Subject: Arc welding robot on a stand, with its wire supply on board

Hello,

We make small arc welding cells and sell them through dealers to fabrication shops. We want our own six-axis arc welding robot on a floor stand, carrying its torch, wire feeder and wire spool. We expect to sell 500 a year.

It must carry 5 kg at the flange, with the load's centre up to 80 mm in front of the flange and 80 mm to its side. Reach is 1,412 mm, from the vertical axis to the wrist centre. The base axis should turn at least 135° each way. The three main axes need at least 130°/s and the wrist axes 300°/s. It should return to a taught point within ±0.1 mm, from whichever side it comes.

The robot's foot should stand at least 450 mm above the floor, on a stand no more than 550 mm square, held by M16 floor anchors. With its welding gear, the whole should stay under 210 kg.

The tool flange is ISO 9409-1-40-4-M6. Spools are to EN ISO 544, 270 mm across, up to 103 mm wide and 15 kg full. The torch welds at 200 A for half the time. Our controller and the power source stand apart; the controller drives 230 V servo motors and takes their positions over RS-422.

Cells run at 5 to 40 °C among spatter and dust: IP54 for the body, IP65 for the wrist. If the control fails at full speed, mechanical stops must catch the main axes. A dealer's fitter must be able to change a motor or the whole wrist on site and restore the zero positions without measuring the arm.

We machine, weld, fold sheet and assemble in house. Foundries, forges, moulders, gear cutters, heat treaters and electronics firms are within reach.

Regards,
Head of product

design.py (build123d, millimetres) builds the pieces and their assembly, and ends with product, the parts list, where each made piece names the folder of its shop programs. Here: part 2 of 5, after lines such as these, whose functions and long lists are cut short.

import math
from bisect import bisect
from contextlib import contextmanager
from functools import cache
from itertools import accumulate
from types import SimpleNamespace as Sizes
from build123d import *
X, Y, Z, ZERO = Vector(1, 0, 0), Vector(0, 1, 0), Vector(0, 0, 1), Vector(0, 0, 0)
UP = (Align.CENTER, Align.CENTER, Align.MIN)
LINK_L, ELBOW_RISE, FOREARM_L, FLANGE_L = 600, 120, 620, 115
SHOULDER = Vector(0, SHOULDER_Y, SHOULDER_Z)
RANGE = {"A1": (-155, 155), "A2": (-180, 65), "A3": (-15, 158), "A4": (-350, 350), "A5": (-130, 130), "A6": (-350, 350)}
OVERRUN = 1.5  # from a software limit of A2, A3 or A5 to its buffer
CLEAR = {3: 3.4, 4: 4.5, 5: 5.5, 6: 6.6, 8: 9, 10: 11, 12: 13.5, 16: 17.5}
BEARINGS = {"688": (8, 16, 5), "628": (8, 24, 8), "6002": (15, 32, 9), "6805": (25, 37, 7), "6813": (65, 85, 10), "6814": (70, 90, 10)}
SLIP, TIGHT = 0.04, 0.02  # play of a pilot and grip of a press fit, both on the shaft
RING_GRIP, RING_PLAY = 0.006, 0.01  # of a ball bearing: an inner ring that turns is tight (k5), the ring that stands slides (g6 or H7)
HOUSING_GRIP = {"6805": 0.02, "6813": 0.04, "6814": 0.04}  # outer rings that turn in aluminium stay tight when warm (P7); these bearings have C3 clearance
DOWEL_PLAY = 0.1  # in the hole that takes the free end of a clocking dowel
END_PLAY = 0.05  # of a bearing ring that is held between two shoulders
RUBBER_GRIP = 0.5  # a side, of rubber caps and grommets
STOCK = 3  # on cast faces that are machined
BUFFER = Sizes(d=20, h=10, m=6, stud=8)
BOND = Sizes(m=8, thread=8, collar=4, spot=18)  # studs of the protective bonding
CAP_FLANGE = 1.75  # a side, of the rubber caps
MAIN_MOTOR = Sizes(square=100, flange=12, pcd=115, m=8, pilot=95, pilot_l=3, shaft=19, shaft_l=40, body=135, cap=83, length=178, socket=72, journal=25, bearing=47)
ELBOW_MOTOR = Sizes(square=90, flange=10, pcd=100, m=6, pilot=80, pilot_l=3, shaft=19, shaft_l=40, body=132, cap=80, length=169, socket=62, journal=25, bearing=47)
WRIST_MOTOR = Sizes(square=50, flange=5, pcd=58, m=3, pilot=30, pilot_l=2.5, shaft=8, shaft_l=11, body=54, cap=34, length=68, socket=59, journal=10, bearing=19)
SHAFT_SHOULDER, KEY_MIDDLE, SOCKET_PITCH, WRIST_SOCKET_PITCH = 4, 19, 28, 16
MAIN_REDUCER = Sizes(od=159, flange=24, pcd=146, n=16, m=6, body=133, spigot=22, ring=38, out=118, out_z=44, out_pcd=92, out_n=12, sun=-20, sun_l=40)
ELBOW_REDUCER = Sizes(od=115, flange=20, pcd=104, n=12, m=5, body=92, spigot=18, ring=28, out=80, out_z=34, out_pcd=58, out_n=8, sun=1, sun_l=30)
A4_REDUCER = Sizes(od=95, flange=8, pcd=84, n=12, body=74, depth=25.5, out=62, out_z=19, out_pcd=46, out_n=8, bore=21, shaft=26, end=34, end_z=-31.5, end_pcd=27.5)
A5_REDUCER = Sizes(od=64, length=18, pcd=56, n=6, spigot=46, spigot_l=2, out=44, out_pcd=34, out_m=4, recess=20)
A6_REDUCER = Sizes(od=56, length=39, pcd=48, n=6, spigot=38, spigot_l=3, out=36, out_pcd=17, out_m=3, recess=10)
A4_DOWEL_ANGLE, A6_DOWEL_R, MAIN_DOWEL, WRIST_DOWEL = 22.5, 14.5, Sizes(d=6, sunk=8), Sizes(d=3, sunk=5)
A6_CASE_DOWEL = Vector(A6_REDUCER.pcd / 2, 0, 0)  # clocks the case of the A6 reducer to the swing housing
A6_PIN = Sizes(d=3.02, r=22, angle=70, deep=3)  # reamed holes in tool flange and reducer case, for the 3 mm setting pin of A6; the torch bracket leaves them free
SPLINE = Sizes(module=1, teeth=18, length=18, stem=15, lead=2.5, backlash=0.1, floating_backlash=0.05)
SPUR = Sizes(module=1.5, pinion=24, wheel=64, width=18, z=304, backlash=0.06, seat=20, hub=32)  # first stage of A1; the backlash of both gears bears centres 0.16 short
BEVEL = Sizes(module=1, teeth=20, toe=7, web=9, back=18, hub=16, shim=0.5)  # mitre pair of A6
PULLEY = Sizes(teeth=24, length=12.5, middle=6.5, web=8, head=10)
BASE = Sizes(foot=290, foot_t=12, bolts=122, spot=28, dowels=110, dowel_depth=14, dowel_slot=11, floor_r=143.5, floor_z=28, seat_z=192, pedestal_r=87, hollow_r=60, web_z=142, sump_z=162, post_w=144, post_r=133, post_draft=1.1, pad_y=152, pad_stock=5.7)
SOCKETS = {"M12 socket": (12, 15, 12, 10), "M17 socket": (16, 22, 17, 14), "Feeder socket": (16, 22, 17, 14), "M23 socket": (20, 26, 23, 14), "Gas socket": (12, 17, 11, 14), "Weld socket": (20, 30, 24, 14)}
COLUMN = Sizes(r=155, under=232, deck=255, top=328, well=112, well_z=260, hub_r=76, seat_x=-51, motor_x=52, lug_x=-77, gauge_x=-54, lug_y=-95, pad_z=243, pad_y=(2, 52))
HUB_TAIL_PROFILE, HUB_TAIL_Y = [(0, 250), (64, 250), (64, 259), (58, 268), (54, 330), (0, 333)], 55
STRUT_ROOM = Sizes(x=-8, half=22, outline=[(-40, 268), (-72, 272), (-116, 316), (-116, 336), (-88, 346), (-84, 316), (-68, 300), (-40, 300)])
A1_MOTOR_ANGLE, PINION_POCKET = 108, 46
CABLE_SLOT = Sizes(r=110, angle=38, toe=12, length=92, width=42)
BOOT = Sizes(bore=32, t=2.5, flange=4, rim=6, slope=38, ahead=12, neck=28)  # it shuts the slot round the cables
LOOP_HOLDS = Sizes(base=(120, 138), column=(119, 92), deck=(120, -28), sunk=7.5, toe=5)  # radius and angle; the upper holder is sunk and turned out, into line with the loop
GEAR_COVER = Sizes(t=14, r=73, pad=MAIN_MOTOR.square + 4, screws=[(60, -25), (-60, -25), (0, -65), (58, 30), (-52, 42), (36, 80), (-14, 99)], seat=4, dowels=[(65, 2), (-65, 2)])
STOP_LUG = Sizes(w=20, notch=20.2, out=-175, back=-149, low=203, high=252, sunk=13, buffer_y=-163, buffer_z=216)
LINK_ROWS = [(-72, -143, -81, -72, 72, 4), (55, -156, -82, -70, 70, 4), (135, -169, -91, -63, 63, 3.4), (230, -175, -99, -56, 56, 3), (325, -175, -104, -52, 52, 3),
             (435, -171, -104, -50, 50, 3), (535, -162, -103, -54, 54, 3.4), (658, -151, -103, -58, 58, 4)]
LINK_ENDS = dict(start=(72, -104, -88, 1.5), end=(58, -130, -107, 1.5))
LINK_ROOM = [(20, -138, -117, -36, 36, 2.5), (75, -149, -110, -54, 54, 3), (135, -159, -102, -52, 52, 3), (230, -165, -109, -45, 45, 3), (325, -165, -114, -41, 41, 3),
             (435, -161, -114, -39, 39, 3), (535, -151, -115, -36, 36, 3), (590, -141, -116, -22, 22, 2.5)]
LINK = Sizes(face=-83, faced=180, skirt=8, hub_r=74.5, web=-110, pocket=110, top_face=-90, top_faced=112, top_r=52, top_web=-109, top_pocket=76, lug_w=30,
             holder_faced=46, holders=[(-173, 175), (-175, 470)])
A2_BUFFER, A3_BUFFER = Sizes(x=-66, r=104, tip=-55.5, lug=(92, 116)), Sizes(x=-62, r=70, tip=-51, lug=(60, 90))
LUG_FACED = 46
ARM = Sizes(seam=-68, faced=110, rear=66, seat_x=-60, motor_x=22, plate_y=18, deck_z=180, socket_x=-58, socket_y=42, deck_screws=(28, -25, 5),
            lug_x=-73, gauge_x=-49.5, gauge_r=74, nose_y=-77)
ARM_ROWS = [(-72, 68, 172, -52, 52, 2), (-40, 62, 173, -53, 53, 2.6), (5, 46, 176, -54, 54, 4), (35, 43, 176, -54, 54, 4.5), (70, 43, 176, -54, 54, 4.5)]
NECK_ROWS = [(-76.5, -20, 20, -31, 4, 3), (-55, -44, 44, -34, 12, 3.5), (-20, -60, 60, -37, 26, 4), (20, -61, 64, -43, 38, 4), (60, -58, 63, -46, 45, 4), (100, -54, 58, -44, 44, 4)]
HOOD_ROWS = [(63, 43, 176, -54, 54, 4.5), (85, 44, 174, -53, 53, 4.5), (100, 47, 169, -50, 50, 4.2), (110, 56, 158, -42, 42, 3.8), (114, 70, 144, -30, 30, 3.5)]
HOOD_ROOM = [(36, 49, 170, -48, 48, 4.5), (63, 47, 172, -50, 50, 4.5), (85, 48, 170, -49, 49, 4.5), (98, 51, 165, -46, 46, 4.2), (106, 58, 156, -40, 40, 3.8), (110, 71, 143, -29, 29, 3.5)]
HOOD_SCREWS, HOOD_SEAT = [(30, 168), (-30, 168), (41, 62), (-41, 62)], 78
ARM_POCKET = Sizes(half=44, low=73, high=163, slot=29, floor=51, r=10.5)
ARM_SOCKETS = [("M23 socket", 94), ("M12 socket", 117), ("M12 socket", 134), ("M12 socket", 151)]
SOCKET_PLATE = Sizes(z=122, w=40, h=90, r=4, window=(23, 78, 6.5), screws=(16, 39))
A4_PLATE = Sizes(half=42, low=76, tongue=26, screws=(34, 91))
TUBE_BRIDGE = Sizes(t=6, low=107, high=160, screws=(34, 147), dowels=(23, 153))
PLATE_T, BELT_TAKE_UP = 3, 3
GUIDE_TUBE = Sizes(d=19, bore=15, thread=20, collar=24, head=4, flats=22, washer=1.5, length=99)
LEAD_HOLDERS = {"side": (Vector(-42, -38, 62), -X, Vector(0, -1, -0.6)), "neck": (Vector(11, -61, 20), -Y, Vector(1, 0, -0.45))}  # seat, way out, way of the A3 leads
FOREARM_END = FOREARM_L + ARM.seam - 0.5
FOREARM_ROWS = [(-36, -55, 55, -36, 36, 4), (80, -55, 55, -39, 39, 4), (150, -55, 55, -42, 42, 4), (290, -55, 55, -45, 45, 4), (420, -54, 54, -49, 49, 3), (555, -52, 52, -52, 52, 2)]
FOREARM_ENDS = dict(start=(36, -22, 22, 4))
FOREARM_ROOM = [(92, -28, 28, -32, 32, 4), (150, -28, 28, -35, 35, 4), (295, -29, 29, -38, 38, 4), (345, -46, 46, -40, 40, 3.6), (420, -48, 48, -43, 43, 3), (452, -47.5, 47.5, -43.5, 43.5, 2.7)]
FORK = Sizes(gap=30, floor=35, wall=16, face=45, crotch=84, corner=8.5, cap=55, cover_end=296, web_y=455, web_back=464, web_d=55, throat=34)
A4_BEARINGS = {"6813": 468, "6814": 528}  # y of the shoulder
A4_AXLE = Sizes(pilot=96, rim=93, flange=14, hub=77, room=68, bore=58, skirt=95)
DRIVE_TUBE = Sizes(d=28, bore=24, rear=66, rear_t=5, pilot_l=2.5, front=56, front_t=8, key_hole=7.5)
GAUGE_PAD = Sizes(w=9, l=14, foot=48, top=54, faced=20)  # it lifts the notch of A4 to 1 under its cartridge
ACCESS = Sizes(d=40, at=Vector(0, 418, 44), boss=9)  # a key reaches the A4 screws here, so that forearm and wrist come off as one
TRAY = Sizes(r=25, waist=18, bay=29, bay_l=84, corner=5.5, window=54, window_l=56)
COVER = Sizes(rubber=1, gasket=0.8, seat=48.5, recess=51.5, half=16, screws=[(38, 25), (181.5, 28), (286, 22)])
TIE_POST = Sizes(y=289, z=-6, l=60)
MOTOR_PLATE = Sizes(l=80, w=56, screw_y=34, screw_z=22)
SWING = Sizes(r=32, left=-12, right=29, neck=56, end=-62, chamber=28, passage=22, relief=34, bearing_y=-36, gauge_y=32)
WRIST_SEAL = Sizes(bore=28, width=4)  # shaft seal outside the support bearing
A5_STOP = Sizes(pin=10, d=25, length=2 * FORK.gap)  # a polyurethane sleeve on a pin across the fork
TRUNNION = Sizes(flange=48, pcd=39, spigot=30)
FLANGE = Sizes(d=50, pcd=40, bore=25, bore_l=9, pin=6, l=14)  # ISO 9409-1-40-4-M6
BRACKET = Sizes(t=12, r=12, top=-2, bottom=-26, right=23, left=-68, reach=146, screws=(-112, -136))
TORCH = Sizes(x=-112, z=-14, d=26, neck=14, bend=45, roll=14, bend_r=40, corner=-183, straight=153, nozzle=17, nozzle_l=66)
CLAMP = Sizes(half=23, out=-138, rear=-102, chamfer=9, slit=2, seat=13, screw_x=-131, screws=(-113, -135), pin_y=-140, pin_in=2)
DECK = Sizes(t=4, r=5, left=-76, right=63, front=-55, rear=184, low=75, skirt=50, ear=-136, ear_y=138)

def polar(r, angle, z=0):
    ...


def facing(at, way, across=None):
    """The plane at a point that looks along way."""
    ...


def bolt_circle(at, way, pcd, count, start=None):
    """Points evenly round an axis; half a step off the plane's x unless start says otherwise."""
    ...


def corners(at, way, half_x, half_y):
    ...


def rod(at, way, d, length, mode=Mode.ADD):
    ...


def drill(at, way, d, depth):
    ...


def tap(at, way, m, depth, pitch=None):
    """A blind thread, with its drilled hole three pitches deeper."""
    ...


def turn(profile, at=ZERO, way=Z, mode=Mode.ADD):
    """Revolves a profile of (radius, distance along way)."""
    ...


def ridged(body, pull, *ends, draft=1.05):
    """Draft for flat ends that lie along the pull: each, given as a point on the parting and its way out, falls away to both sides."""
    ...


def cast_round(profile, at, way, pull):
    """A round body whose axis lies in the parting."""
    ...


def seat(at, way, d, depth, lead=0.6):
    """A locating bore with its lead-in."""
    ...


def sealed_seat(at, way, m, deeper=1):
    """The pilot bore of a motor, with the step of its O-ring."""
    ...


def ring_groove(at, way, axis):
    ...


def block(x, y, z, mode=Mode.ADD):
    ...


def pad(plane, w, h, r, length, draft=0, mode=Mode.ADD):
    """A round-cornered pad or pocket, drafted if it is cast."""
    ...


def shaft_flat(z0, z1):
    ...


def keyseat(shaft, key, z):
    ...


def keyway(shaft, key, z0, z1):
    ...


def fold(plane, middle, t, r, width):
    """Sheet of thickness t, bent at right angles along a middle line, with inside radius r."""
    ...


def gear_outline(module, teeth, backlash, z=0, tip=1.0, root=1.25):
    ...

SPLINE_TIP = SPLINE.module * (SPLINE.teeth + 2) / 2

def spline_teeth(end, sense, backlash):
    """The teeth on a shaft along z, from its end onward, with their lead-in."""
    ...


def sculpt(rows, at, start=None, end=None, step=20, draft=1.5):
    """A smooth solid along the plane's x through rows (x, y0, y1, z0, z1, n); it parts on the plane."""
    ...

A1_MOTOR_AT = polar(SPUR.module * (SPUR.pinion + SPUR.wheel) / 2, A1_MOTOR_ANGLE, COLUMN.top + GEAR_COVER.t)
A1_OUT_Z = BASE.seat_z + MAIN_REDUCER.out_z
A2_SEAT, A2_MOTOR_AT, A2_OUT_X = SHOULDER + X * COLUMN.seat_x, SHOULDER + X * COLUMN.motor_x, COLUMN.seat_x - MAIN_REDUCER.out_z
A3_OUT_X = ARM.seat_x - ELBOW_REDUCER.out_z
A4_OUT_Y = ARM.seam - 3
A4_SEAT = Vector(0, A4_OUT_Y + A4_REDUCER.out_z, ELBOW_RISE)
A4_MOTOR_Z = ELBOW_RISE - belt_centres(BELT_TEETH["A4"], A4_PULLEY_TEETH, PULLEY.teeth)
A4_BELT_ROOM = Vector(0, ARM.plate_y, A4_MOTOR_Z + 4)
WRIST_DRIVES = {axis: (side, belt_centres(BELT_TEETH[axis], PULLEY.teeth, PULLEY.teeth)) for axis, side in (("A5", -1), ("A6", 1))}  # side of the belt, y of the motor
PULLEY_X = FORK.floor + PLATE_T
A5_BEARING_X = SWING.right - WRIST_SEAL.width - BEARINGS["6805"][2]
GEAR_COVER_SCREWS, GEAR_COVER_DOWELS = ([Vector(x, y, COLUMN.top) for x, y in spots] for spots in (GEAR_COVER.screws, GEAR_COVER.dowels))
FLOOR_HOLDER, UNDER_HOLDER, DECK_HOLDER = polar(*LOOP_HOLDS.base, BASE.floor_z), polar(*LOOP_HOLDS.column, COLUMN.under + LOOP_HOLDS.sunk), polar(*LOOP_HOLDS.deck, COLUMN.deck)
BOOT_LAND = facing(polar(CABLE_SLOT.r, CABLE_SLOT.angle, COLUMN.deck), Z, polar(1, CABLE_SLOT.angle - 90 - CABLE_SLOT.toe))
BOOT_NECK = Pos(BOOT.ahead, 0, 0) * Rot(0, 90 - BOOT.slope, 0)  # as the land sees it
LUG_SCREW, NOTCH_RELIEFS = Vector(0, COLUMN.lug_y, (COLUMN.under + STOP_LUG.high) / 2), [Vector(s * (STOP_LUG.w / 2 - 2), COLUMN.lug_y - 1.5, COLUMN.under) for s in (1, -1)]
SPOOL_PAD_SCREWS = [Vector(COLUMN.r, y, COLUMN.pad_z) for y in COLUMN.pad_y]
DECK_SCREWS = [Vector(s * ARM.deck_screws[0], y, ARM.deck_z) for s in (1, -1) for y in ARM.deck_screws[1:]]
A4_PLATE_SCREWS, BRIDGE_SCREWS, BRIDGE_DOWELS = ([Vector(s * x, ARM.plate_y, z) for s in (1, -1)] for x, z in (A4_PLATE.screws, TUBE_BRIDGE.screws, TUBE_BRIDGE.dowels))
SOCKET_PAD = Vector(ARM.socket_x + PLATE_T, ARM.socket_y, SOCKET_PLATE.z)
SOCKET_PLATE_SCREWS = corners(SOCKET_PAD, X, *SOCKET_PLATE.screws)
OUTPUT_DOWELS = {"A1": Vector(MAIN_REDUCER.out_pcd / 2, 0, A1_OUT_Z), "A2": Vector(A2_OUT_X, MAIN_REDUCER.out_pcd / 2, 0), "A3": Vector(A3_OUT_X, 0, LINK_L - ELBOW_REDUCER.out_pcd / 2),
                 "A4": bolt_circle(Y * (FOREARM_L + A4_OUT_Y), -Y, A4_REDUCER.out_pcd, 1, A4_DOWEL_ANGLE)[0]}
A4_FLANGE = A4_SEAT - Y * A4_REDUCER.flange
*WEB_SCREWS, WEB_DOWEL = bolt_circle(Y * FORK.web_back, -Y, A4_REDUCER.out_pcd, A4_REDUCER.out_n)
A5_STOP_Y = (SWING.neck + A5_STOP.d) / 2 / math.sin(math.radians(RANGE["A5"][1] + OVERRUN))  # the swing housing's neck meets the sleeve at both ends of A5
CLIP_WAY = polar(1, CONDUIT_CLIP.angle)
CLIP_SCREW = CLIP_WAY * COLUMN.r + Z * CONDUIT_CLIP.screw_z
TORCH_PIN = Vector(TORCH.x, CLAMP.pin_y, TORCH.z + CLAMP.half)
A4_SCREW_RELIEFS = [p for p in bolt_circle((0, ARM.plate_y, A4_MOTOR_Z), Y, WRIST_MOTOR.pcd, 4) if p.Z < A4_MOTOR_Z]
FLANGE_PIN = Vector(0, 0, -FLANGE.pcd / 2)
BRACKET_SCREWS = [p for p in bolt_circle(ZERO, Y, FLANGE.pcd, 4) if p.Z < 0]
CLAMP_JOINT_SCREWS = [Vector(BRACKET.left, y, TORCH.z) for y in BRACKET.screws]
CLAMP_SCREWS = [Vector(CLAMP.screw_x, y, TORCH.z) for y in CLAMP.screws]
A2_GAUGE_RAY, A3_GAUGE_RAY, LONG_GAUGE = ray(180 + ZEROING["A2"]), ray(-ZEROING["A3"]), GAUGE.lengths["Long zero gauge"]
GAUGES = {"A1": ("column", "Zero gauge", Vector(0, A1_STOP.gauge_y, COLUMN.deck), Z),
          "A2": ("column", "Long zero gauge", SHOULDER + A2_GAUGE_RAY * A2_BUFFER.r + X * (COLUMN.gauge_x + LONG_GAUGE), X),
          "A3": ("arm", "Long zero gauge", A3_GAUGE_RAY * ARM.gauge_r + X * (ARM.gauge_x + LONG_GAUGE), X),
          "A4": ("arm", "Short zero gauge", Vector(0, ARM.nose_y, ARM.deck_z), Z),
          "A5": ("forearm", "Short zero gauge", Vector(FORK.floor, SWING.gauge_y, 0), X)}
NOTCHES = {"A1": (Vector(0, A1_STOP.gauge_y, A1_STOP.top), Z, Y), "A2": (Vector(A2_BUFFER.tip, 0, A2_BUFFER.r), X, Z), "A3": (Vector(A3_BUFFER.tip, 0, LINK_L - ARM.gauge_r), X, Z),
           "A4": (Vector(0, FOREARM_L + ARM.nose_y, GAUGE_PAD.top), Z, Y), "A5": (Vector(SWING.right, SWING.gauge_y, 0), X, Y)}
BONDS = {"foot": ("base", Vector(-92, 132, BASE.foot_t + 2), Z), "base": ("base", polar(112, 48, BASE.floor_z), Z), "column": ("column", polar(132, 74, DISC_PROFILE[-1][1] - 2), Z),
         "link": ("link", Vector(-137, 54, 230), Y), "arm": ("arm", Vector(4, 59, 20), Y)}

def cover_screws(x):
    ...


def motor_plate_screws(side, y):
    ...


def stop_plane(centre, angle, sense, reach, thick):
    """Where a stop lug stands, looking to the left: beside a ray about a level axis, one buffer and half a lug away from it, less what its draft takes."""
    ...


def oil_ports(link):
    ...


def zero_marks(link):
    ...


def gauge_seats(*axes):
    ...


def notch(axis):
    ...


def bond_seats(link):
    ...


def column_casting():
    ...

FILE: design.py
def column_cores():
    well, chamber = COLUMN.well / 2 - STOCK, MAIN_REDUCER.body / 2 - STOCK
    with BuildPart() as gear_well:
        turn([(0, 193), (14, 194), (14, COLUMN.well_z + STOCK), (well - 4, COLUMN.well_z + STOCK + 1), (well, COLUMN.well_z + STOCK + 5), (well, 345), (30, 347), (30, 380), (0, 381)])
        with BuildSketch(Plane.YZ.offset(STRUT_ROOM.x)) as hollow:  # the hollow of the strut drains into the well
            Polygon(*STRUT_ROOM.outline[::-1], align=None)
            fillet(hollow.vertices(), 6)
        extrude(amount=STRUT_ROOM.half, both=True)
    with BuildPart() as barrel:
        turn([(0, -100), (chamber - 3, -100), (chamber, -1), (chamber - 1, 12), (chamber - 7, 18), (36, 20), (30, 26), (28, 85), (0, 85)], SHOULDER, X)
    return [gear_well.part, barrel.part]


def cable_slot(wider=0):
    with BuildSketch(BOOT_LAND) as slot:
        SlotOverall(CABLE_SLOT.length + 2 * wider, CABLE_SLOT.width + 2 * wider)
    return slot.sketch


def hub_top():
    with BuildSketch(Plane.XY.offset(COLUMN.top)) as top:
        Circle(COLUMN.hub_r)
        with Locations((0, HUB_TAIL_Y)):
            Circle(COLUMN.hub_r)
    return top.sketch


def lug_notches():
    """Floor and depth of the pocket for the stop lug's tongue, and of the notch through the rim."""
    notches = []
    for end, z in ((COLUMN.lug_y, STOP_LUG.high), (STOP_LUG.back, COLUMN.deck + 2)):
        with BuildSketch(facing((0, end, z), Z)) as floor:
            RectangleRounded(STOP_LUG.notch, end + COLUMN.r + 8, 3.2, align=(Align.CENTER, Align.MAX))
        notches.append((floor.sketch, z - COLUMN.under))
    return notches


def make_rotating_column():
    with BuildPart() as column:
        add(column_casting())
        add(column_cores(), mode=Mode.SUBTRACT)
        # underside, on the output of the A1 reducer
        drill(Z * COLUMN.under, -Z, 400, 20)
        seat(Z * COLUMN.under, Z, MAIN_REDUCER.out, A1_OUT_Z - COLUMN.under)
        ring_groove(Z * A1_OUT_Z, Z, "A1")
        drill(Z * A1_OUT_Z, Z, 36, 40)
        drill(OUTPUT_DOWELS["A1"], Z, MAIN_DOWEL.d + DOWEL_PLAY, MAIN_DOWEL.sunk + 1)
        drill(bolt_circle(Z * A1_OUT_Z, Z, MAIN_REDUCER.out_pcd, MAIN_REDUCER.out_n), Z, CLEAR[8], COLUMN.well_z - A1_OUT_Z)
        drill(UNDER_HOLDER, -Z, 31, LOOP_HOLDS.sunk)
        tap(UNDER_HOLDER, Z, 6, 11)
        extrude(cable_slot(), amount=COLUMN.under - COLUMN.deck, mode=Mode.SUBTRACT)
        extrude(cable_slot(BOOT.flange + 0.5), amount=18, mode=Mode.SUBTRACT)  # land of the boot
        # gear well
        extrude(hub_top(), amount=90, mode=Mode.SUBTRACT)
        drill(Z * COLUMN.top, -Z, COLUMN.well, COLUMN.top - COLUMN.well_z)
        drill(A1_MOTOR_AT, -Z, PINION_POCKET, 54)
        tap(GEAR_COVER_SCREWS, -Z, 6, 15)
        drill(GEAR_COVER_DOWELS, -Z, 6, 10)
        drill(DECK_HOLDER, Z, 40, 8)
        tap(DECK_HOLDER, -Z, 6, 11)
        # shoulder: reducer on the left, motor on the right
        drill(A2_SEAT, -X, MAIN_REDUCER.od + 6, 30)
        seat(A2_SEAT, X, MAIN_REDUCER.body, MAIN_REDUCER.spigot + 1, 1)
        tap(bolt_circle(A2_SEAT, X, MAIN_REDUCER.pcd, MAIN_REDUCER.n), X, MAIN_REDUCER.m, 13)
        drill(A2_MOTOR_AT, X, 150, 10)
        sealed_seat(A2_MOTOR_AT, -X, MAIN_MOTOR)
        tap(bolt_circle(A2_MOTOR_AT, X, MAIN_MOTOR.pcd, 4), -X, MAIN_MOTOR.m, 16)
        # rim: notch of the stop lug, face of the spool bracket
        for floor, depth in lug_notches():
            extrude(floor, amount=-depth, mode=Mode.SUBTRACT)
        drill(NOTCH_RELIEFS, Z, 6, STOP_LUG.high - COLUMN.under)  # reliefs for the lug's square corners
        tap(LUG_SCREW, Y, 8, 16)
        block((COLUMN.r, 170), (-30, 90), (220, 270), Mode.SUBTRACT)
        tap(SPOOL_PAD_SCREWS, -X, 10, 18)
        oil_ports("column")
        tap(CLIP_SCREW, -CLIP_WAY, 4, 10)
        drill(BONDS["column"][1], Z, BOND.spot, 4)
        bond_seats("column")
        gauge_seats("A1", "A2")
        zero_marks("column")
    return column.part


def make_cable_boot():
    """A flange with a rim that is pressed into the deck's slot, and a slanting neck, along z. It is threaded on before the plugs, and the cables are potted in it with sealant."""
    land, r = Plane(BOOT_NECK.inverse()), BOOT.bore / 2
    with BuildPart() as boot:
        rod(Z * BOOT.neck, -Z, 2 * (r + BOOT.t), 2 * BOOT.neck)
        split(bisect_by=land)
        with BuildSketch(land):
            SlotOverall(CABLE_SLOT.length + 2 * BOOT.flange, CABLE_SLOT.width + 2 * BOOT.flange)
        extrude(amount=BOOT.t)
        drill(Z * BOOT.neck, -Z, 2 * r, 2 * BOOT.neck)
        with BuildSketch(land):
            for out, mode in ((RUBBER_GRIP, Mode.ADD), (RUBBER_GRIP - BOOT.t, Mode.SUBTRACT)):
                SlotOverall(CABLE_SLOT.length + 2 * out, CABLE_SLOT.width + 2 * out, mode=mode)
        extrude(amount=-BOOT.rim)
    return boot.part


def make_gear_cover():
    with BuildPart() as cover:
        with BuildSketch(Plane.XY.offset(COLUMN.top)) as outline:
            Circle(GEAR_COVER.r)
            with Locations((0, HUB_TAIL_Y)):
                Circle(54)
            with Locations((A1_MOTOR_AT.X, 0)):
                Rectangle(GEAR_COVER.pad, A1_MOTOR_AT.Y + GEAR_COVER.pad / 2, align=(Align.CENTER, Align.MIN))
            fillet([v for v in outline.vertices() if v.Y > 1 and abs(v.Y - HUB_TAIL_Y) > 0.1], 9)
        extrude(amount=GEAR_COVER.t)
        seat(Z * COLUMN.top, Z, BEARINGS["6002"][1] + RING_PLAY, BEARINGS["6002"][2])
        drill(Z * COLUMN.top, Z, 26, BEARINGS["6002"][2] + 1)  # clears the inner ring
        sealed_seat(A1_MOTOR_AT, -Z, MAIN_MOTOR, 0.5)
        drill(A1_MOTOR_AT, -Z, PINION_POCKET - 4, GEAR_COVER.t)
        drill(bolt_circle(A1_MOTOR_AT, Z, MAIN_MOTOR.pcd, 4), -Z, MAIN_MOTOR.m, GEAR_COVER.t)  # M8
        drill(GEAR_COVER_SCREWS, Z, CLEAR[6], GEAR_COVER.t)
        drill([p + Z * GEAR_COVER.seat for p in GEAR_COVER_SCREWS], Z, 11, GEAR_COVER.t)
        drill(GEAR_COVER_DOWELS, Z, 6 + DOWEL_PLAY, GEAR_COVER.t)
    return cover.part


def make_stop_lug():
    s, half = STOP_LUG, STOP_LUG.w / 2
    with BuildPart() as lug:
        with BuildSketch(Plane.YZ.offset(-half)) as outline:  # the tongue carries a blow into the disc
            Polygon((s.out, s.low), (s.back, s.low), (s.back, COLUMN.under + 0.5), (COLUMN.lug_y, COLUMN.under + 0.5), (COLUMN.lug_y, s.high - 0.5), (s.out, s.high - 0.5), align=None)
            fillet(outline.vertices().group_by(Axis.X)[1].sort_by(Axis.Y)[-1], 3)
            fillet(outline.vertices().group_by(Axis.Y)[0], 10)
        extrude(amount=s.w)
        drill((-half, s.buffer_y, s.buffer_z), X, BUFFER.m, s.w)  # M6, buffers
        drill(LUG_SCREW, -Y, CLEAR[8], COLUMN.lug_y - s.out)
        drill((0, s.out, LUG_SCREW.Z), Y, 14, s.sunk)
    return lug.part


PINION_L = MAIN_MOTOR.shaft_l + 0.5 - SHAFT_SHOULDER
PINION_PROFILE = [(0, 0), (14.5, 0), (15, 0.5), (15, PINION_L - SPUR.width - 4), (0, PINION_L - SPUR.width - 4)]


def make_a1_pinion():
    hub = PINION_PROFILE[-1][1]
    with BuildPart() as pinion:
        turn(PINION_PROFILE)
        extrude(gear_outline(SPUR.module, SPUR.pinion, SPUR.backlash, hub), amount=PINION_L - hub, dir=Z)
        seat(ZERO, Z, MAIN_MOTOR.shaft, PINION_L)
        keyway(MAIN_MOTOR.shaft, "Motor key", 0, PINION_L)
    return pinion.part


WHEEL_L = COLUMN.top - SPUR.z


def make_a1_wheel():
    with BuildPart() as wheel:
        extrude(gear_outline(SPUR.module, SPUR.wheel, SPUR.backlash), amount=SPUR.width, dir=Z)
        rod(ZERO, Z, SPUR.hub, WHEEL_L - 1)
        seat(ZERO, Z, SPUR.seat, WHEEL_L)
        keyway(SPUR.seat, "Wheel key", 0, WHEEL_L)
    return wheel.part


def centre_shaft_profile():
    """Spline, run-out of the hob, a shoulder on the reducer's input, and the seats of wheel and bearing."""
    low, (bore, _, width) = BASE.seat_z + MAIN_REDUCER.sun + 1, BEARINGS["6002"]
    shoulder, top, tight = BASE.seat_z + MAIN_REDUCER.sun + MAIN_REDUCER.sun_l, COLUMN.top + width - 0.5, (bore + RING_GRIP) / 2
    wheel, step = (SPUR.seat + TIGHT) / 2, COLUMN.top - 1
    return [(0, low), (SPLINE.stem / 2, low), (SPLINE.stem / 2, shoulder), (11.5, shoulder), (12, shoulder + 0.5), (12, SPUR.z), (wheel, SPUR.z), (wheel, step - 0.5), (wheel - 0.5, step),
            (tight, step), (tight, top - 0.6), (tight - 0.6, top), (0, top)]


WHEEL_KEY_Z = SPUR.z + 11.3


def make_centre_shaft():
    profile = centre_shaft_profile()
    with BuildPart() as shaft:
        turn(profile)
        add(spline_teeth(profile[0][1], 1, SPLINE.floating_backlash))
        keyseat(SPUR.seat, "Wheel key", WHEEL_KEY_Z)
    return shaft.part


INPUT_SHAFT = Sizes(hub=32, hub_l=46, cone=6, length=98, bore_l=38, keyway_l=28, chip_hole=8)


def make_input_shaft():
    hub, stem, neck = INPUT_SHAFT.hub / 2, SPLINE.stem / 2, INPUT_SHAFT.hub_l + INPUT_SHAFT.cone
    with BuildPart() as shaft:
        turn([(0, 0), (hub - 0.5, 0), (hub, 0.5), (hub, INPUT_SHAFT.hub_l), (SPLINE_TIP, neck), (stem, neck), (stem, INPUT_SHAFT.length), (0, INPUT_SHAFT.length)])
        add(spline_teeth(INPUT_SHAFT.length, -1, SPLINE.backlash))
        seat(ZERO, Z, MAIN_MOTOR.shaft, INPUT_SHAFT.bore_l)
        drill(ZERO, Z, CLEAR[6], INPUT_SHAFT.length)  # draw screw
        keyway(MAIN_MOTOR.shaft, "Motor key", 0, INPUT_SHAFT.keyway_l)
        drill(Z * (INPUT_SHAFT.keyway_l + 2), X, INPUT_SHAFT.chip_hole, hub)  # chip room at the end of the keyway
    return shaft.part


# ================================================================ Link arm
LINK_PLANE = facing(ZERO, Y, Z)
LINK_LUGS = [(A2_BUFFER.x, A2_BUFFER.r), (A3_BUFFER.x, LINK_L - A3_BUFFER.r)]
LUG_TIPS = [Vector(A2_BUFFER.tip, 0, sum(A2_BUFFER.lug) / 2), Vector(A3_BUFFER.tip, 0, LINK_L - sum(A3_BUFFER.lug) / 2)]


@cache
def link_casting():
    with BuildPart() as casting:
        add(sculpt(LINK_ROWS, LINK_PLANE, step=13, **LINK_ENDS))
        cast_round([(0, -110), (LINK.hub_r - 5, -110), (LINK.hub_r, -103), (LINK.hub_r, LINK.face + 5), (0, LINK.face + 5)], ZERO, X, Y)
        cast_round([(0, -120), (LINK.top_r, -120), (LINK.top_r - 1, LINK.top_face + 4), (0, LINK.top_face + 4)], Z * LINK_L, X, Y)
        for way in (Y, -Y):
            for tip, (inner, outer) in zip(LUG_TIPS, (A2_BUFFER.lug, A3_BUFFER.lug)):  # lugs of the buffers
                pad(facing(tip + X * (STOCK - 32), way), 64, outer - inner, 4, LINK.lug_w / 2, draft=2)
            with BuildSketch(Plane.XZ) as gusset:  # under the long lug of A3
                Polygon(*[(x, LINK_L - A3_BUFFER.lug[1] + z) for x, z in ((-108, -14), (-88, 4), (-108, 4))], align=None)
            extrude(gusset.sketch, amount=LINK.lug_w / 2 - 2, dir=way, taper=2)
        for x, z in LINK.holders:  # bosses of the conduit holders
            turn([(0, x + 9), (24, x + 9), (21, x - 2), (0, x - 3)], Z * z, X)
    return casting.part


@cache
def link_core():
    with BuildPart() as core:
        add(sculpt(LINK_ROOM, LINK_PLANE))
        for z, web, d in ((0, LINK.web, LINK.pocket), (LINK_L, LINK.top_web, LINK.top_pocket)):
            turn([(0, -191), (d / 2 - STOCK, -189), (d / 2 - STOCK, web - STOCK), (0, web - STOCK)], Z * z, X)
    return core.part


def make_link_arm():
    top = Z * LINK_L
    with BuildPart() as link:
        add(link_casting())
        add(link_core(), mode=Mode.SUBTRACT)
        # shoulder end, on the output of the A2 reducer
        drill(X * LINK.face, X, LINK.faced, 40)
        drill(X * LINK.face, -X, MAIN_REDUCER.body + 3, LINK.skirt)
        seat(X * (LINK.face - LINK.skirt), -X, MAIN_REDUCER.out, LINK.face - LINK.skirt - A2_OUT_X)
        ring_groove(X * A2_OUT_X, -X, "A2")
        drill(OUTPUT_DOWELS["A2"], -X, MAIN_DOWEL.d + DOWEL_PLAY, MAIN_DOWEL.sunk + 1)
        drill(X * LINK.web, -X, LINK.pocket, 60)
        drill(bolt_circle(X * LINK.web, X, MAIN_REDUCER.out_pcd, MAIN_REDUCER.out_n), X, CLEAR[8], 20)
        # elbow end, on the output of the A3 reducer
        drill(top + X * LINK.top_face, X, LINK.top_faced, 8)
        seat(top + X * LINK.top_face, -X, ELBOW_REDUCER.out, LINK.top_face - A3_OUT_X)
        ring_groove(top + X * A3_OUT_X, -X, "A3")
        drill(OUTPUT_DOWELS["A3"], -X, MAIN_DOWEL.d + DOWEL_PLAY, MAIN_DOWEL.sunk + 1)
        drill(top + X * LINK.top_web, -X, LINK.top_pocket, 60)
        drill(bolt_circle(top + X * LINK.top_web, X, ELBOW_REDUCER.out_pcd, ELBOW_REDUCER.out_n), X, CLEAR[8], 18)
        # conduit holders and buffers
        drill([Vector(x, 0, z) for x, z in LINK.holders], -X, LINK.holder_faced, 8)
        tap([Vector(x, 0, z) for x, z in LINK.holders], X, 6, 20)
        drill([Vector(x, -LINK.lug_w / 2, z) for x, z in LINK_LUGS], Y, BUFFER.m, LINK.lug_w)  # M6
        drill(LUG_TIPS, X, LUG_FACED, STOCK + 1)
        notch("A2")
        notch("A3")
        drill(BONDS["link"][1], Y, BOND.spot, 4)
        bond_seats("link")
        zero_marks("link")
    return link.part


# ================================================================ Arm housing
ARM_PLANE = facing(ZERO, X, Y)


@cache
def arm_casting():
    with BuildPart() as casting:
        add(ridged(sculpt(ARM_ROWS, ARM_PLANE), X, (Y * (ARM.seam - STOCK), -Y), (Y * (ARM.rear + STOCK), Y)))
        add(ridged(sculpt(NECK_ROWS, facing(ZERO, X, Z)), X, (Z * (NECK_ROWS[0][0] + 0.5), -Z)))
        turn([(0, 25), (ELBOW_REDUCER.od / 2 - 1, 25), (ELBOW_REDUCER.od / 2, 26), (ELBOW_REDUCER.od / 2 - 0.7, STOCK - ARM.seat_x), (0, STOCK - ARM.seat_x)], ZERO, -X)
        pad(facing(ZERO, X), ELBOW_MOTOR.square, ELBOW_MOTOR.square, 14, ARM.motor_x + STOCK, draft=1.5)
        for way in (X, -X):  # pad of the feeder deck
            pad(facing((0, sum(ARM.deck_screws[1:]) / 2, ARM.deck_z - 12), way), 54, 30, 5, 38, draft=1.5)
            pad(facing((0, ARM.nose_y + 6, ARM.deck_z - 6), way), 30, 18, 3, 11, draft=1.5)  # nose over the forearm, for the zeroing point of A4
        for way, length in ((-X, -ARM.gauge_x), (X, GAUGES["A3"][2].X + STOCK)):  # boss of the zeroing point of A3
            pad(facing(A3_GAUGE_RAY * (ARM.gauge_r - 12), way, A3_GAUGE_RAY), 44, 20, 9, length, draft=1.5)
        pad(facing((-30, ARM.socket_y, SOCKET_PLATE.z), -X), SOCKET_PLATE.w + 3, SOCKET_PLATE.h + 3, SOCKET_PLATE.r + 1.5, STOCK - SOCKET_PAD.X - 30, draft=2)
        for limit, sense in zip(RANGE["A3"], (1, -1)):  # the two stops of A3
            pad(stop_plane(ZERO, -limit + sense * OVERRUN, sense, 61, 16), 48, 16, 4, -ARM.lug_x, draft=1.2)
    return casting.part


def arm_pocket(y, less=0):
    """The room of the A4 motor and its plate."""
    with BuildSketch(facing(Y * y, -Y)) as pocket:
        for half, low in ((ARM_POCKET.half, ARM_POCKET.low), (ARM_POCKET.slot, ARM_POCKET.floor)):
            with Locations((0, (low + ARM_POCKET.high) / 2)):
                RectangleRounded(2 * (half - less), ARM_POCKET.high - low - 2 * less, ARM_POCKET.r)
    return pocket.sketch


def elbow_motor_face():
    with BuildSketch(facing(X * ARM.motor_x, X)) as face:
        RectangleRounded(ELBOW_MOTOR.square + 3, ELBOW_MOTOR.square + 3, 11)
    return face.sketch


SOCKET_WINDOW_DEPTH = 17


def socket_pad_face():
    with BuildSketch(facing(SOCKET_PAD, -X)) as face:
        RectangleRounded(SOCKET_PLATE.w + 10, SOCKET_PLATE.h + 10, 9)
    return face.sketch


def hood_face():
    """It stops short of the A3 stop beside it."""
    with BuildSketch(facing((0, ARM.rear, sum(HOOD_ROWS[0][1:3]) / 2), Y)) as face:
        RectangleRounded(111, 150, 11)
    return face.sketch


def arm_cores():
    bore = A4_REDUCER.body / 2 - STOCK
    with BuildPart() as tunnel:
        turn([(0, ARM.seam - 36), (bore, ARM.seam - 35), (bore, ARM.plate_y + STOCK), (bore + 6, ARM.plate_y + STOCK + 1), (bore + 6, ARM.rear + 35), (0, ARM.rear + 36)], Z * ELBOW_RISE, Y)
    with BuildPart() as chamber:
        turn([(0, -90), (33, -90), (35, 0), (34, 50), (0, 50)], ZERO, X)
    return [tunnel.part, chamber.part]

def make_arm_housing():
    axis = Z * ELBOW_RISE
    with BuildPart() as arm:
        add(arm_casting())
        add(arm_cores(), mode=Mode.SUBTRACT)
        # elbow: reducer on the left, motor on the right
        drill(X * ARM.seat_x, -X, ELBOW_REDUCER.od + 6, 16)
        seat(X * ARM.seat_x, X, ELBOW_REDUCER.body, ELBOW_REDUCER.spigot + 1, 1)
        tap(bolt_circle(X * ARM.seat_x, X, ELBOW_REDUCER.pcd, ELBOW_REDUCER.n), X, ELBOW_REDUCER.m, 12)
        extrude(elbow_motor_face(), amount=40, mode=Mode.SUBTRACT)
        sealed_seat(X * ARM.motor_x, -X, ELBOW_MOTOR)
        tap(bolt_circle(X * ARM.motor_x, X, ELBOW_MOTOR.pcd, 4), -X, ELBOW_MOTOR.m, 12)
        # front: the A4 reducer and the pilot of the axle, sunk behind the seam
        drill(axis + Y * ARM.seam, -Y, ARM.faced, 20)
        seat(axis + Y * ARM.seam, Y, A4_AXLE.pilot, A4_SEAT.Y - ARM.seam)
        seat(A4_SEAT, Y, A4_REDUCER.body, A4_REDUCER.depth + 1.5)
        tap(bolt_circle(A4_SEAT, Y, A4_REDUCER.pcd, A4_REDUCER.n, 0), Y, 3, 9)
        # rear: motor room, room of the belt, screws of plate and hood
        extrude(hood_face(), amount=4 * STOCK, mode=Mode.SUBTRACT)
        extrude(arm_pocket(ARM.rear), amount=ARM.rear - ARM.plate_y, mode=Mode.SUBTRACT)
        drill(A4_BELT_ROOM, -Y, 42, 16)
        drill(A4_SCREW_RELIEFS, -Y, 6, 2)
        tap(A4_PLATE_SCREWS + BRIDGE_SCREWS, -Y, 6, 12)
        drill(BRIDGE_DOWELS, -Y, MAIN_DOWEL.d, MAIN_DOWEL.sunk + 1)
        tap([Vector(x, ARM.rear, z) for x, z in HOOD_SCREWS], -Y, 4, 10)
        # deck, sockets, two lead holders
        block((-45, 45), (-90, 25), (ARM.deck_z, 190), Mode.SUBTRACT)
        tap(DECK_SCREWS, -Z, 6, 14)
        extrude(socket_pad_face(), amount=2 * STOCK, mode=Mode.SUBTRACT)
        pad(facing(SOCKET_PAD, X), *SOCKET_PLATE.window, SOCKET_WINDOW_DEPTH, mode=Mode.SUBTRACT)
        tap(SOCKET_PLATE_SCREWS, X, 3, 8)
        for at, way, _ in LEAD_HOLDERS.values():
            drill(at, way, 18, 6)
            tap(at, -way, 4, 10)
        oil_ports("arm")
        drill(BONDS["arm"][1], Y, BOND.spot, 8)
        bond_seats("arm")
        gauge_seats("A3", "A4")
        zero_marks("arm")
    return arm.part


@cache
def hood_casting():
    with BuildPart() as casting:
        add(sculpt(HOOD_ROWS, ARM_PLANE, step=5))
        for x, z in HOOD_SCREWS:  # a niche for each screw
            out = Vector(x / 2, 0, z - 110).normalized()
            pad(facing(Vector(x, HOOD_SEAT + 40, z) + out * 5, -Y, out), 24, 14, 6.5, 39.5, draft=2.5, mode=Mode.SUBTRACT)
    return casting.part


@cache
def hood_core():
    with BuildPart() as core:
        add(sculpt(HOOD_ROOM, ARM_PLANE, step=5))
        for x, z in HOOD_SCREWS:
            turn([(0, 30), (10, 30), (9, HOOD_ROWS[0][0]), (11, 112), (0, 112)], (x, 0, z), Y, Mode.SUBTRACT)
    return core.part


def make_arm_hood():
    with BuildPart() as hood:
        add(hood_casting())
        add(hood_core(), mode=Mode.SUBTRACT)
        block((-70, 70), (50, ARM.rear), (30, 190), Mode.SUBTRACT)
        drill([Vector(x, ARM.rear, z) for x, z in HOOD_SCREWS], Y, CLEAR[4], 20)
        drill([Vector(x, HOOD_SEAT, z) for x, z in HOOD_SCREWS], Y, 8, 40)
    return hood.part


def motor_seat():
    """Pilot and threads for a wrist motor, in a sketch."""
    Circle(WRIST_MOTOR.pilot / 2 + 0.15, mode=Mode.SUBTRACT)
    with PolarLocations(WRIST_MOTOR.pcd / 2, 4, 45):
        Circle(WRIST_MOTOR.m / 2, mode=Mode.SUBTRACT)


def make_a4_motor_plate():
    with BuildPart() as plate:
        with BuildSketch() as outline:
            half = [(A4_PLATE.tongue, A4_MOTOR_Z - A4_PLATE.tongue), (A4_PLATE.tongue, A4_PLATE.low), (A4_PLATE.half, A4_PLATE.low), (A4_PLATE.half, A4_MOTOR_Z + A4_PLATE.tongue)]
            Polygon(*half, *[(-x, z) for x, z in half[::-1]], align=None)
            fillet(outline.vertices(), 6)
            with Locations((0, A4_MOTOR_Z)):
                motor_seat()
            with Locations(*[(p.X, p.Z) for p in A4_PLATE_SCREWS]):
                SlotCenterToCenter(BELT_TAKE_UP, CLEAR[6], rotation=90, mode=Mode.SUBTRACT)
        extrude(amount=PLATE_T)
    return plate.part


def make_tube_bridge():
    """Two dowels keep it, and the guide tube in it, on the axis of A4."""
    with BuildPart() as bridge:
        with BuildSketch():
            with Locations((0, TUBE_BRIDGE.low)):
                RectangleRounded(2 * A4_PLATE.half, TUBE_BRIDGE.high - TUBE_BRIDGE.low, 9, align=(Align.CENTER, Align.MIN))
            for points, d in (([Z * ELBOW_RISE], GUIDE_TUBE.thread), (BRIDGE_SCREWS, CLEAR[6]), (BRIDGE_DOWELS, MAIN_DOWEL.d + DOWEL_PLAY)):
                with Locations(*[(p.X, p.Z) for p in points]):
                    Circle(d / 2, mode=Mode.SUBTRACT)
        extrude(amount=TUBE_BRIDGE.t)
    return bridge.part


def make_socket_plate():
    """It carries the four sockets of the wrist harness, which comes out with it through the window behind."""
    with BuildPart() as plate:
        pad(Plane.XY, SOCKET_PLATE.w, SOCKET_PLATE.h, SOCKET_PLATE.r, PLATE_T)
        for kind, z in ARM_SOCKETS:
            drill(Y * (z - SOCKET_PLATE.z), Z, SOCKETS[kind][0], PLATE_T)  # fine threads
        drill(corners(ZERO, Z, *SOCKET_PLATE.screws), Z, CLEAR[3], PLATE_T)
    return plate.part


def guide_tube_profile():
    r, thread, bore, under = GUIDE_TUBE.d / 2 - 0.25, GUIDE_TUBE.thread / 2, GUIDE_TUBE.bore / 2, -GUIDE_TUBE.washer
    back, end = under - GUIDE_TUBE.head, TUBE_BRIDGE.t + 1
    return [(bore, back), (GUIDE_TUBE.collar / 2, back), (GUIDE_TUBE.collar / 2, under), (r, under), (r, 0), (thread, 0), (thread, end), (r, end + 0.75),
            (r, GUIDE_TUBE.length), (bore + 1, GUIDE_TUBE.length), (bore, GUIDE_TUBE.length - 1)]


def make_guide_tube():
    with BuildPart() as tube:
        turn(guide_tube_profile())
        for s in (1, -1):  # spanner flats
            block((s * GUIDE_TUBE.flats / 2, s * GUIDE_TUBE.collar), (-10, 10), (-10, 0), Mode.SUBTRACT)
    return tube.part


# ================================================================ Forearm and wrist
FOREARM_PLANE = facing(ZERO, Z, Y)


@cache
def forearm_skin():
    return ridged(sculpt(FOREARM_ROWS, FOREARM_PLANE, step=9, **FOREARM_ENDS), Z, (Y * (FOREARM_END + STOCK), Y))


@cache
def forearm_casting():
    with BuildPart() as casting:
        add(forearm_skin())
        pad(facing((0, NOTCHES["A4"][0].Y, GAUGE_PAD.foot), Z), GAUGE_PAD.w, GAUGE_PAD.l, 3, GAUGE_PAD.top + STOCK - GAUGE_PAD.foot, draft=3)
    return casting.part


@cache
def forearm_core():
    throat, web = FORK.throat / 2 - STOCK, FORK.web_back + STOCK
    (front, front_y), (rear, rear_y) = ((BEARINGS[size][1] / 2 - STOCK, y + STOCK) for size, y in A4_BEARINGS.items())
    with BuildPart() as core:
        add(sculpt(FOREARM_ROOM, FOREARM_PLANE))
        turn([(0, 440), (throat, 440), (throat, web), (front - 2, web), (front, front_y), (front, rear_y - 3), (rear, rear_y), (rear, 595), (0, 596)], ZERO, Y)
        rod(Y * 60, Y, FORK.cap - 2 * STOCK, 40)
        turn([(0, -ACCESS.boss), (ACCESS.d / 2 + 4, -ACCESS.boss), (ACCESS.d / 2 + 7, 2), (0, 2)], ACCESS.at, Z, Mode.SUBTRACT)
        for way in (Z, -Z):  # the gap of the fork
            pad(facing(Y * (FORK.crotch - STOCK - 65), way), 2 * (FORK.gap - STOCK), 130, 8, 55, draft=1.5)
    return core.part


def tray(x):
    """The belt's tray in a side of the forearm, with a bay for each motor."""
    with BuildSketch(Plane.YZ.offset(x)) as outline:
        Circle(TRAY.r)
        Rectangle(WRIST_DRIVES["A6"][1], 2 * TRAY.waist, align=(Align.MIN, Align.CENTER))
        with Locations(*[(y, 0) for _, y in WRIST_DRIVES.values()]):
            RectangleRounded(TRAY.bay_l, 2 * TRAY.bay, TRAY.corner)
    return outline.sketch


def motor_windows(side):
    """A motor goes in by its own side; the longer window opposite shows its plugs."""
    with BuildSketch(Plane.YZ.offset(side * FORK.floor)) as windows:
        for own, y in WRIST_DRIVES.values():
            more = 0 if own == side else 12
            with Locations((y + more / 2, 0)):
                RectangleRounded(TRAY.window_l + more, TRAY.window, TRAY.corner)
    return windows.sketch


def fork_gap():
    with BuildSketch(Plane.XY.offset(-45)) as gap:
        with Locations((0, FORK.crotch)):
            RectangleRounded(2 * FORK.gap, 130, FORK.corner, align=(Align.CENTER, Align.MAX))
    return gap.sketch


def a4_axle_profile():
    """From the reducer's flange forward: pilot, screw flange, and the two journals, on which the inner rings float; inside, room for the reducer and the drive tube."""
    a, r, pilot = A4_AXLE, A4_REDUCER, (A4_AXLE.pilot - SLIP) / 2
    seam, output = A4_FLANGE.Y - ARM.seam, r.out_z - r.flange
    outside = [(pilot - 0.6, 0), (pilot, 0.6), (pilot, seam - 0.5), (a.rim / 2, seam - 0.5), (a.rim / 2, a.flange), (a.hub / 2, a.flange)]
    for size, y in reversed(A4_BEARINGS.items()):
        (bore, _, width), end = BEARINGS[size], FOREARM_L + A4_FLANGE.Y - y + 1.5
        journal, start = (bore - RING_PLAY) / 2, end - width - 2.5
        outside += [(outside[-1][0], start), (journal, start), (journal, end - 1), (journal - 1, end)]
    case, flange = output - DRIVE_TUBE.pilot_l, output + DRIVE_TUBE.rear_t + 1
    return outside, [(a.bore / 2, end), (a.bore / 2, flange), (a.room / 2, flange), (a.room / 2, case), (r.body / 2 + 0.5, case), (r.body / 2 + 0.5, 0)]


def make_a4_axle():
    (outside, inside), r = a4_axle_profile(), A4_REDUCER
    with BuildPart() as axle:
        turn(outside + inside)
        drill(bolt_circle(ZERO, Z, r.pcd, r.n, 0), Z, CLEAR[3], A4_AXLE.flange)
    return axle.part


DRIVE_TUBE_L = FOREARM_L + A4_OUT_Y - FORK.web_back


def drive_tube_profile():
    """From the reducer's output forward: flange with its pilot, waist, and the flange for the forearm's web."""
    t, length, pilot, shaft = DRIVE_TUBE, DRIVE_TUBE_L, (A4_REDUCER.out + SLIP) / 2, A4_REDUCER.shaft / 2 + 0.5
    outside = [(t.rear / 2, -t.pilot_l), (t.rear / 2, t.rear_t), (t.d / 2, t.rear_t), (t.d / 2, length - t.front_t), (t.front / 2, length - t.front_t), (t.front / 2, length)]
    return outside, [(t.bore / 2 + 2, length), (t.bore / 2, length - 2), (t.bore / 2, 1.5), (shaft, 1.5), (shaft, 0), (pilot, 0), (pilot, 0.5 - t.pilot_l), (pilot + 0.5, -t.pilot_l)]


def make_drive_tube():
    (outside, inside), t, r = drive_tube_profile(), DRIVE_TUBE, A4_REDUCER
    *screws, dowel = bolt_circle(Z * DRIVE_TUBE_L, Z, r.out_pcd, r.out_n)
    with BuildPart() as tube:
        turn(outside + inside)
        drill(bolt_circle(ZERO, Z, r.out_pcd, r.out_n, 0), Z, CLEAR[4], t.rear_t)
        drill(polar(r.out_pcd / 2, A4_DOWEL_ANGLE), Z, WRIST_DOWEL.d + DOWEL_PLAY, t.rear_t)
        drill(bolt_circle(Z * DRIVE_TUBE_L, Z, r.out_pcd, r.out_n, 0), -Z, t.key_hole, t.front_t)  # the rear screws and their driver pass here
        drill(screws, -Z, 4, t.front_t)  # M4
        drill(dowel, -Z, WRIST_DOWEL.d, t.front_t)
    return tube.part


def make_forearm():
    with BuildPart() as forearm:
        add(forearm_casting())
        add(forearm_core(), mode=Mode.SUBTRACT)
        extrude(fork_gap(), amount=90, mode=Mode.SUBTRACT)
        drill(Y * FORK.crotch, Y, FORK.cap, 30)  # the driver's way to the A4 screws, shut by a cap
        drill(Y * FORK.crotch, -Y, FORK.cap + 2 * CAP_FLANGE + 0.5, FORK.corner)
        drill(ACCESS.at, Z, ACCESS.d + 4 * CAP_FLANGE, 10)
        drill(ACCESS.at - Z * (ACCESS.boss + 1), Z, ACCESS.d, 20)
        # rear end: skirt round the axle's flange, the seats of its two bearings, and the web for the drive tube
        drill(Y * FOREARM_END, Y, 120, 10)
        for (size, y), room in zip(A4_BEARINGS.items(), (BEARINGS["6813"][1] + 2, A4_AXLE.skirt)):
            _, outer, width = BEARINGS[size]
            drill(Y * (y + width + 1), Y, room, FOREARM_END - y)
            seat(Y * (y + width + 1), -Y, outer - HOUSING_GRIP[size], width + 1)
        drill(Y * FORK.web_back, Y, BEARINGS["6813"][1] - 4, 5)
        drill(Y * FORK.web_back, -Y, FORK.throat, 20)
        drill(Y * FORK.web_y, -Y, FORK.web_d, 6)
        drill(WEB_SCREWS, -Y, CLEAR[4], 12)
        drill(WEB_DOWEL, -Y, WRIST_DOWEL.d + DOWEL_PLAY, WRIST_DOWEL.sunk + 1)
        # both sides: face of the cover, tray, windows
        for side, y in WRIST_DRIVES.values():
            block((side * FORK.face, side * 60), (-40, FORK.cover_end), (-50, 50), Mode.SUBTRACT)
            extrude(tray(side * FORK.floor), amount=12, dir=X * side, mode=Mode.SUBTRACT)
            extrude(motor_windows(side), amount=FORK.wall, dir=X * -side, mode=Mode.SUBTRACT)
            tap(cover_screws(side * FORK.face), X * -side, 4, 8)
            drill(motor_plate_screws(side, y), X * -side, 4, 12)  # M4
        drill((FORK.face, TIE_POST.y, TIE_POST.z), -X, 6, 20)
        # left cheek on the A5 reducer, right cheek with the trunnion
        seat(X * -FORK.floor, X, A5_REDUCER.recess, 6)
        drill(bolt_circle(X * -FORK.floor, X, A5_REDUCER.out_pcd, 6, 0), X, CLEAR[4], 6)
        seat(X * FORK.floor, -X, TRUNNION.spigot, 6)
        drill(bolt_circle(X * FORK.floor, X, TRUNNION.pcd, 4, 0), -X, 3, 6)  # M3
        drill((FORK.floor, A5_STOP_Y, 0), -X, A5_STOP.pin, 2 * FORK.floor)
        drill(NOTCHES["A4"][0], Z, GAUGE_PAD.faced, STOCK + 1)
        notch("A4")
        gauge_seats("A5")
        zero_marks("forearm")
    return forearm.part


@cache
def belt_cover_casting():
    with BuildPart() as casting:
        add(forearm_skin())
        with BuildSketch(Plane.XY.offset(-60)):  # the rear end has draft
            Polygon((FORK.face - 1, -50), (60, -50), (60, FORK.cover_end - 1.2), (FORK.face - 1, FORK.cover_end - 0.6), align=None)
        extrude(amount=120, mode=Mode.INTERSECT)
    return casting.part


def belt_recess():
    with BuildSketch(Plane.YZ.offset(COVER.recess)) as recess:
        with Locations((WRIST_DRIVES["A6"][1] / 2, 0)):
            SlotCenterToCenter(WRIST_DRIVES["A6"][1], 2 * COVER.half)
    return recess.sketch


def make_belt_cover():
    with BuildPart() as cover:
        add(belt_cover_casting())
        block((30, FORK.face + COVER.gasket), (-50, 310), (-60, 60), Mode.SUBTRACT)
        extrude(belt_recess(), amount=-10, mode=Mode.SUBTRACT)
        drill(cover_screws(FORK.face), X, CLEAR[4], 12)
        drill(cover_screws(COVER.seat), X, 8, 12)
    return cover.part


def make_cover_gasket():
    with BuildPart() as gasket:
        with BuildSketch():
            with BuildLine():
                Polyline((0, 30), (150, 35), (FORK.cover_end - 1, 37.5), (FORK.cover_end - 1, -37.5), (150, -35), (0, -30))
                ThreePointArc((0, -30), (-30, 0), (0, 30))
            make_face()
            add(Plane.YZ.to_local_coords(tray(0)), mode=Mode.SUBTRACT)
            with Locations(*[(p.Y, p.Z) for p in cover_screws(0)]):
                Circle(CLEAR[4] / 2, mode=Mode.SUBTRACT)
        extrude(amount=COVER.rubber)
    return gasket.part


def make_wrist_motor_plate():
    with BuildPart() as plate:
        with BuildSketch():
            RectangleRounded(MOTOR_PLATE.l, MOTOR_PLATE.w, 5)
            motor_seat()
            with GridLocations(2 * MOTOR_PLATE.screw_y, 2 * MOTOR_PLATE.screw_z, 2, 2):
                SlotCenterToCenter(BELT_TAKE_UP, CLEAR[4], mode=Mode.SUBTRACT)
        extrude(amount=PLATE_T)
    return plate.part


@cache
def swing_casting():
    with BuildPart() as casting:
        for way, r, a, b in ((X, SWING.r, SWING.left - STOCK, SWING.right + STOCK), (-Y, SWING.neck / 2, 10, STOCK - SWING.end)):
            cast_round([(0, a), (r, a), (r, b), (0, b)], ZERO, way, Z)
        for way in (Z, -Z):  # ear for the notch of A5
            pad(facing((SWING.right - 4.5, SWING.gauge_y - 3, 0), way), 14, 18, 2, 6, draft=2)
    return casting.part


def make_swing_housing():
    left, end = X * SWING.left, Y * SWING.end
    with BuildPart() as swing:
        add(swing_casting())
        # left: the A5 reducer
        drill(left, -X, A5_REDUCER.od + 1, 20)
        seat(left, X, A5_REDUCER.spigot, A5_REDUCER.spigot_l + 0.5)
        tap(bolt_circle(left, X, A5_REDUCER.pcd, A5_REDUCER.n), X, 3, 7.5)
        # right: the support bearing with its seal, and the room of the bevel pair
        drill(X * SWING.right, X, 80, 6)
        seat(X * SWING.right, -X, BEARINGS["6805"][1] - HOUSING_GRIP["6805"], SWING.right - A5_BEARING_X)
        drill(X * A5_BEARING_X, -X, SWING.relief, 1)  # clears the inner ring and the bearing's seal
        drill(left, X, SWING.chamber, 40)
        # neck: the A6 reducer and the bearing of its shaft
        drill(end, -Y, 70, 6)
        seat(end, Y, A6_REDUCER.spigot, A6_REDUCER.spigot_l + 0.5)
        mouth = end + Y * (A6_REDUCER.spigot_l + 0.5)
        seat(mouth, Y, BEARINGS["628"][1] + RING_PLAY, SWING.bearing_y - mouth.Y)
        drill(Y * SWING.bearing_y, Y, SWING.passage, -SWING.bearing_y - 6)  # the bevel wheel passes the bearing's shoulder
        tap(bolt_circle(end, Y, A6_REDUCER.pcd, A6_REDUCER.n), Y, 3, 7.5)
        drill(end + A6_CASE_DOWEL, Y, WRIST_DOWEL.d, WRIST_DOWEL.sunk + 1)
        oil_ports("swing")
        notch("A5")
        zero_marks("swing")
    return swing.part


SLEEVE_PLAY = 0.12  # the A6 reducer seats on the housing before its sleeve meets the ring
BEARING_SLEEVE = Sizes(d=BEARINGS["628"][1] - SLIP, bore=21, length=SWING.bearing_y - BEARINGS["628"][2] - SWING.end - SLEEVE_PLAY, lead=0.3)


def make_bearing_sleeve():
    """It stands on the A6 reducer's case and holds the outer ring of the bevel shaft's bearing to its shoulder."""
    s = BEARING_SLEEVE
    with BuildPart() as sleeve:
        Cylinder(s.d / 2, s.length, align=UP)
        chamfer(sleeve.edges().sort_by(Axis.Z)[-1], s.lead)
        Hole(s.bore / 2)
    return sleeve.part


def trunnion_profile():
    """Along A5: journal on which the support bearing floats, track of the seal, spigot in the cheek, flange; inside, the seats of the cross shaft's bearings, with 0.1 of end play."""
    journal, track, spigot, (_, outer, width) = (BEARINGS["6805"][0] - RING_PLAY) / 2, WRIST_SEAL.bore / 2, (TRUNNION.spigot - SLIP) / 2, BEARINGS["688"]
    outer, width, step = outer + RING_PLAY, width + END_PLAY, SWING.right - WRIST_SEAL.width + 0.5
    outside = [(journal - 0.6, BEVEL.back), (journal, BEVEL.back + 0.6), (journal, step), (track - 0.5, step), (track, step + 0.8), (track, FORK.gap - 0.5), (spigot, FORK.gap + 0.5), (spigot, FORK.floor),
               (TRUNNION.flange / 2, FORK.floor), (TRUNNION.flange / 2, PULLEY_X)]
    inside = [(outer / 2 + 0.4, PULLEY_X), (outer / 2, PULLEY_X - 0.4), (outer / 2, PULLEY_X - width), (6.75, PULLEY_X - width), (6.75, BEVEL.back + width), (outer / 2, BEVEL.back + width),
              (outer / 2, BEVEL.back + 0.4), (outer / 2 + 0.4, BEVEL.back)]
    return outside, inside


def make_trunnion():
    outside, inside = trunnion_profile()
    with BuildPart() as trunnion:
        turn(outside + inside)
        drill(bolt_circle(Z * FORK.floor, Z, TRUNNION.pcd, 4, 0), Z, CLEAR[3], PLATE_T)
    return trunnion.part


# the shaft ends short of the floors of its hubs, so that the end screws clamp the inner rings between them
CROSS_SHAFT_ENDS, CROSS_SHAFT_D = (BEVEL.web + 0.3, PULLEY_X + PULLEY.web - 0.3), BEARINGS["688"][0] + RING_GRIP


def make_cross_shaft():
    low, high = CROSS_SHAFT_ENDS
    with BuildPart() as shaft:
        rod(Z * low, Z, CROSS_SHAFT_D, high - low)
        chamfer(shaft.edges().filter_by(GeomType.CIRCLE), 0.3)
        shaft_flat(low, BEVEL.back)
        shaft_flat(PULLEY_X, high)
        tap(Z * low, Z, 3, 7)
        tap(Z * high, -Z, 3, 7)
    return shaft.part


def centring_bush_profile():
    """It centres the A5 reducer in the cheek and holds the floating bearing of its shaft. Its bore closes by the press fit."""
    r, length, (_, outer, width) = (A5_REDUCER.recess + TIGHT) / 2, FORK.floor - FORK.gap + 2.5, BEARINGS["688"]
    outer, width = outer + RING_PLAY + TIGHT, width + 0.5
    return [(r, 0), (r, length - 0.5), (r - 0.5, length)], [(6.75, length), (6.75, width), (outer / 2, width), (outer / 2, 0.4), (outer / 2 + 0.4, 0)]


def make_centring_bush():
    outside, inside = centring_bush_profile()
    with BuildPart() as bush:
        turn(outside + inside)
    return bush.part


def flange_profile():
    r, pilot = FLANGE.d / 2, (A6_REDUCER.recess - SLIP) / 2
    return [(0, 0), (r - 0.6, 0), (r, -0.6), (r, 0.5 - FLANGE.l), (r - 0.5, -FLANGE.l), (pilot, -FLANGE.l), (pilot, -FLANGE.l - 2), (pilot - 0.5, -FLANGE.l - 2.5), (0, -FLANGE.l - 2.5)]


def make_tool_flange():
    with BuildPart() as flange:
        turn(flange_profile())
        seat(ZERO, -Z, FLANGE.bore, FLANGE.bore_l)
        drill(bolt_circle(ZERO, Z, FLANGE.pcd, 4), -Z, 6, FLANGE.l)  # M6
        drill(Y * -FLANGE.pcd / 2, -Z, FLANGE.pin, 7)
        drill(bolt_circle(ZERO, Z, A6_REDUCER.out_pcd, 6, 0), -Z, CLEAR[3], FLANGE.l)
        drill((A6_DOWEL_R, 0, -FLANGE.l), Z, WRIST_DOWEL.d + DOWEL_PLAY, WRIST_DOWEL.sunk + 1)
        drill(polar(A6_PIN.r, A6_PIN.angle), -Z, A6_PIN.d, FLANGE.l)  # setting pin
        zero_marks("flange")
    return flange.part


# ================================================================ Brackets of the welding gear
def make_torch_bracket():
    t, left = BRACKET.t, BRACKET.left
    with BuildPart() as bracket:
        fold(Plane.XY.offset(BRACKET.bottom), [(BRACKET.right, -t / 2), (left + t / 2, -t / 2), (left + t / 2, -BRACKET.reach)], t, BRACKET.r, BRACKET.top - BRACKET.bottom)
        drill(BRACKET_SCREWS, -Y, CLEAR[6], t)
        drill([p - Y * t for p in BRACKET_SCREWS], Y, 11, 6)
        drill(FLANGE_PIN, -Y, FLANGE.pin, t)
        drill(CLAMP_JOINT_SCREWS, X, CLEAR[6], t)
    return bracket.part


def clamp_outline():
    inner, c, half, z = TORCH.x + CLAMP.half, CLAMP.chamfer, CLAMP.half, TORCH.z
    upper = [(BRACKET.left, BRACKET.top - z), (inner + 2, BRACKET.top - z), (inner - c, half), (CLAMP.out + c, half), (CLAMP.out, half - c)]
    with BuildSketch(Plane.XZ.offset(-CLAMP.rear)) as outline:
        Polygon(*[(x, z + h) for x, h in upper], *[(x, z - h) for x, h in upper[::-1]], align=None)
        fillet(outline.vertices().group_by(Axis.X)[-2], 9)
    return outline.sketch


def make_torch_clamp():
    half, z = CLAMP.half, TORCH.z
    with BuildPart() as clamp:
        extrude(clamp_outline(), amount=BRACKET.reach + CLAMP.rear)
        seat((TORCH.x, -BRACKET.reach, z), Y, TORCH.d, BRACKET.reach)
        block((CLAMP.out, TORCH.x), (CLAMP.rear, -BRACKET.reach), (z - CLAMP.slit / 2, z + CLAMP.slit / 2), Mode.SUBTRACT)
        drill(CLAMP_SCREWS, Z, CLEAR[4], half)
        drill([p + Z * CLAMP.seat for p in CLAMP_SCREWS], Z, 8, half)
        tap(CLAMP_SCREWS, -Z, 4, 13.5)
        tap(CLAMP_JOINT_SCREWS, -X, 6, 15)
        drill(TORCH_PIN, -Z, WRIST_DOWEL.d, CLAMP.half)  # the pin that keys the torch
    return clamp.part


def deck_middle():
    z, x = ARM.deck_z + DECK.t / 2, DECK.right - DECK.t / 2
    return Plane.XZ.offset(-DECK.rear), [(DECK.ear, z), (x, z), (x, DECK.low)], DECK.t, DECK.r
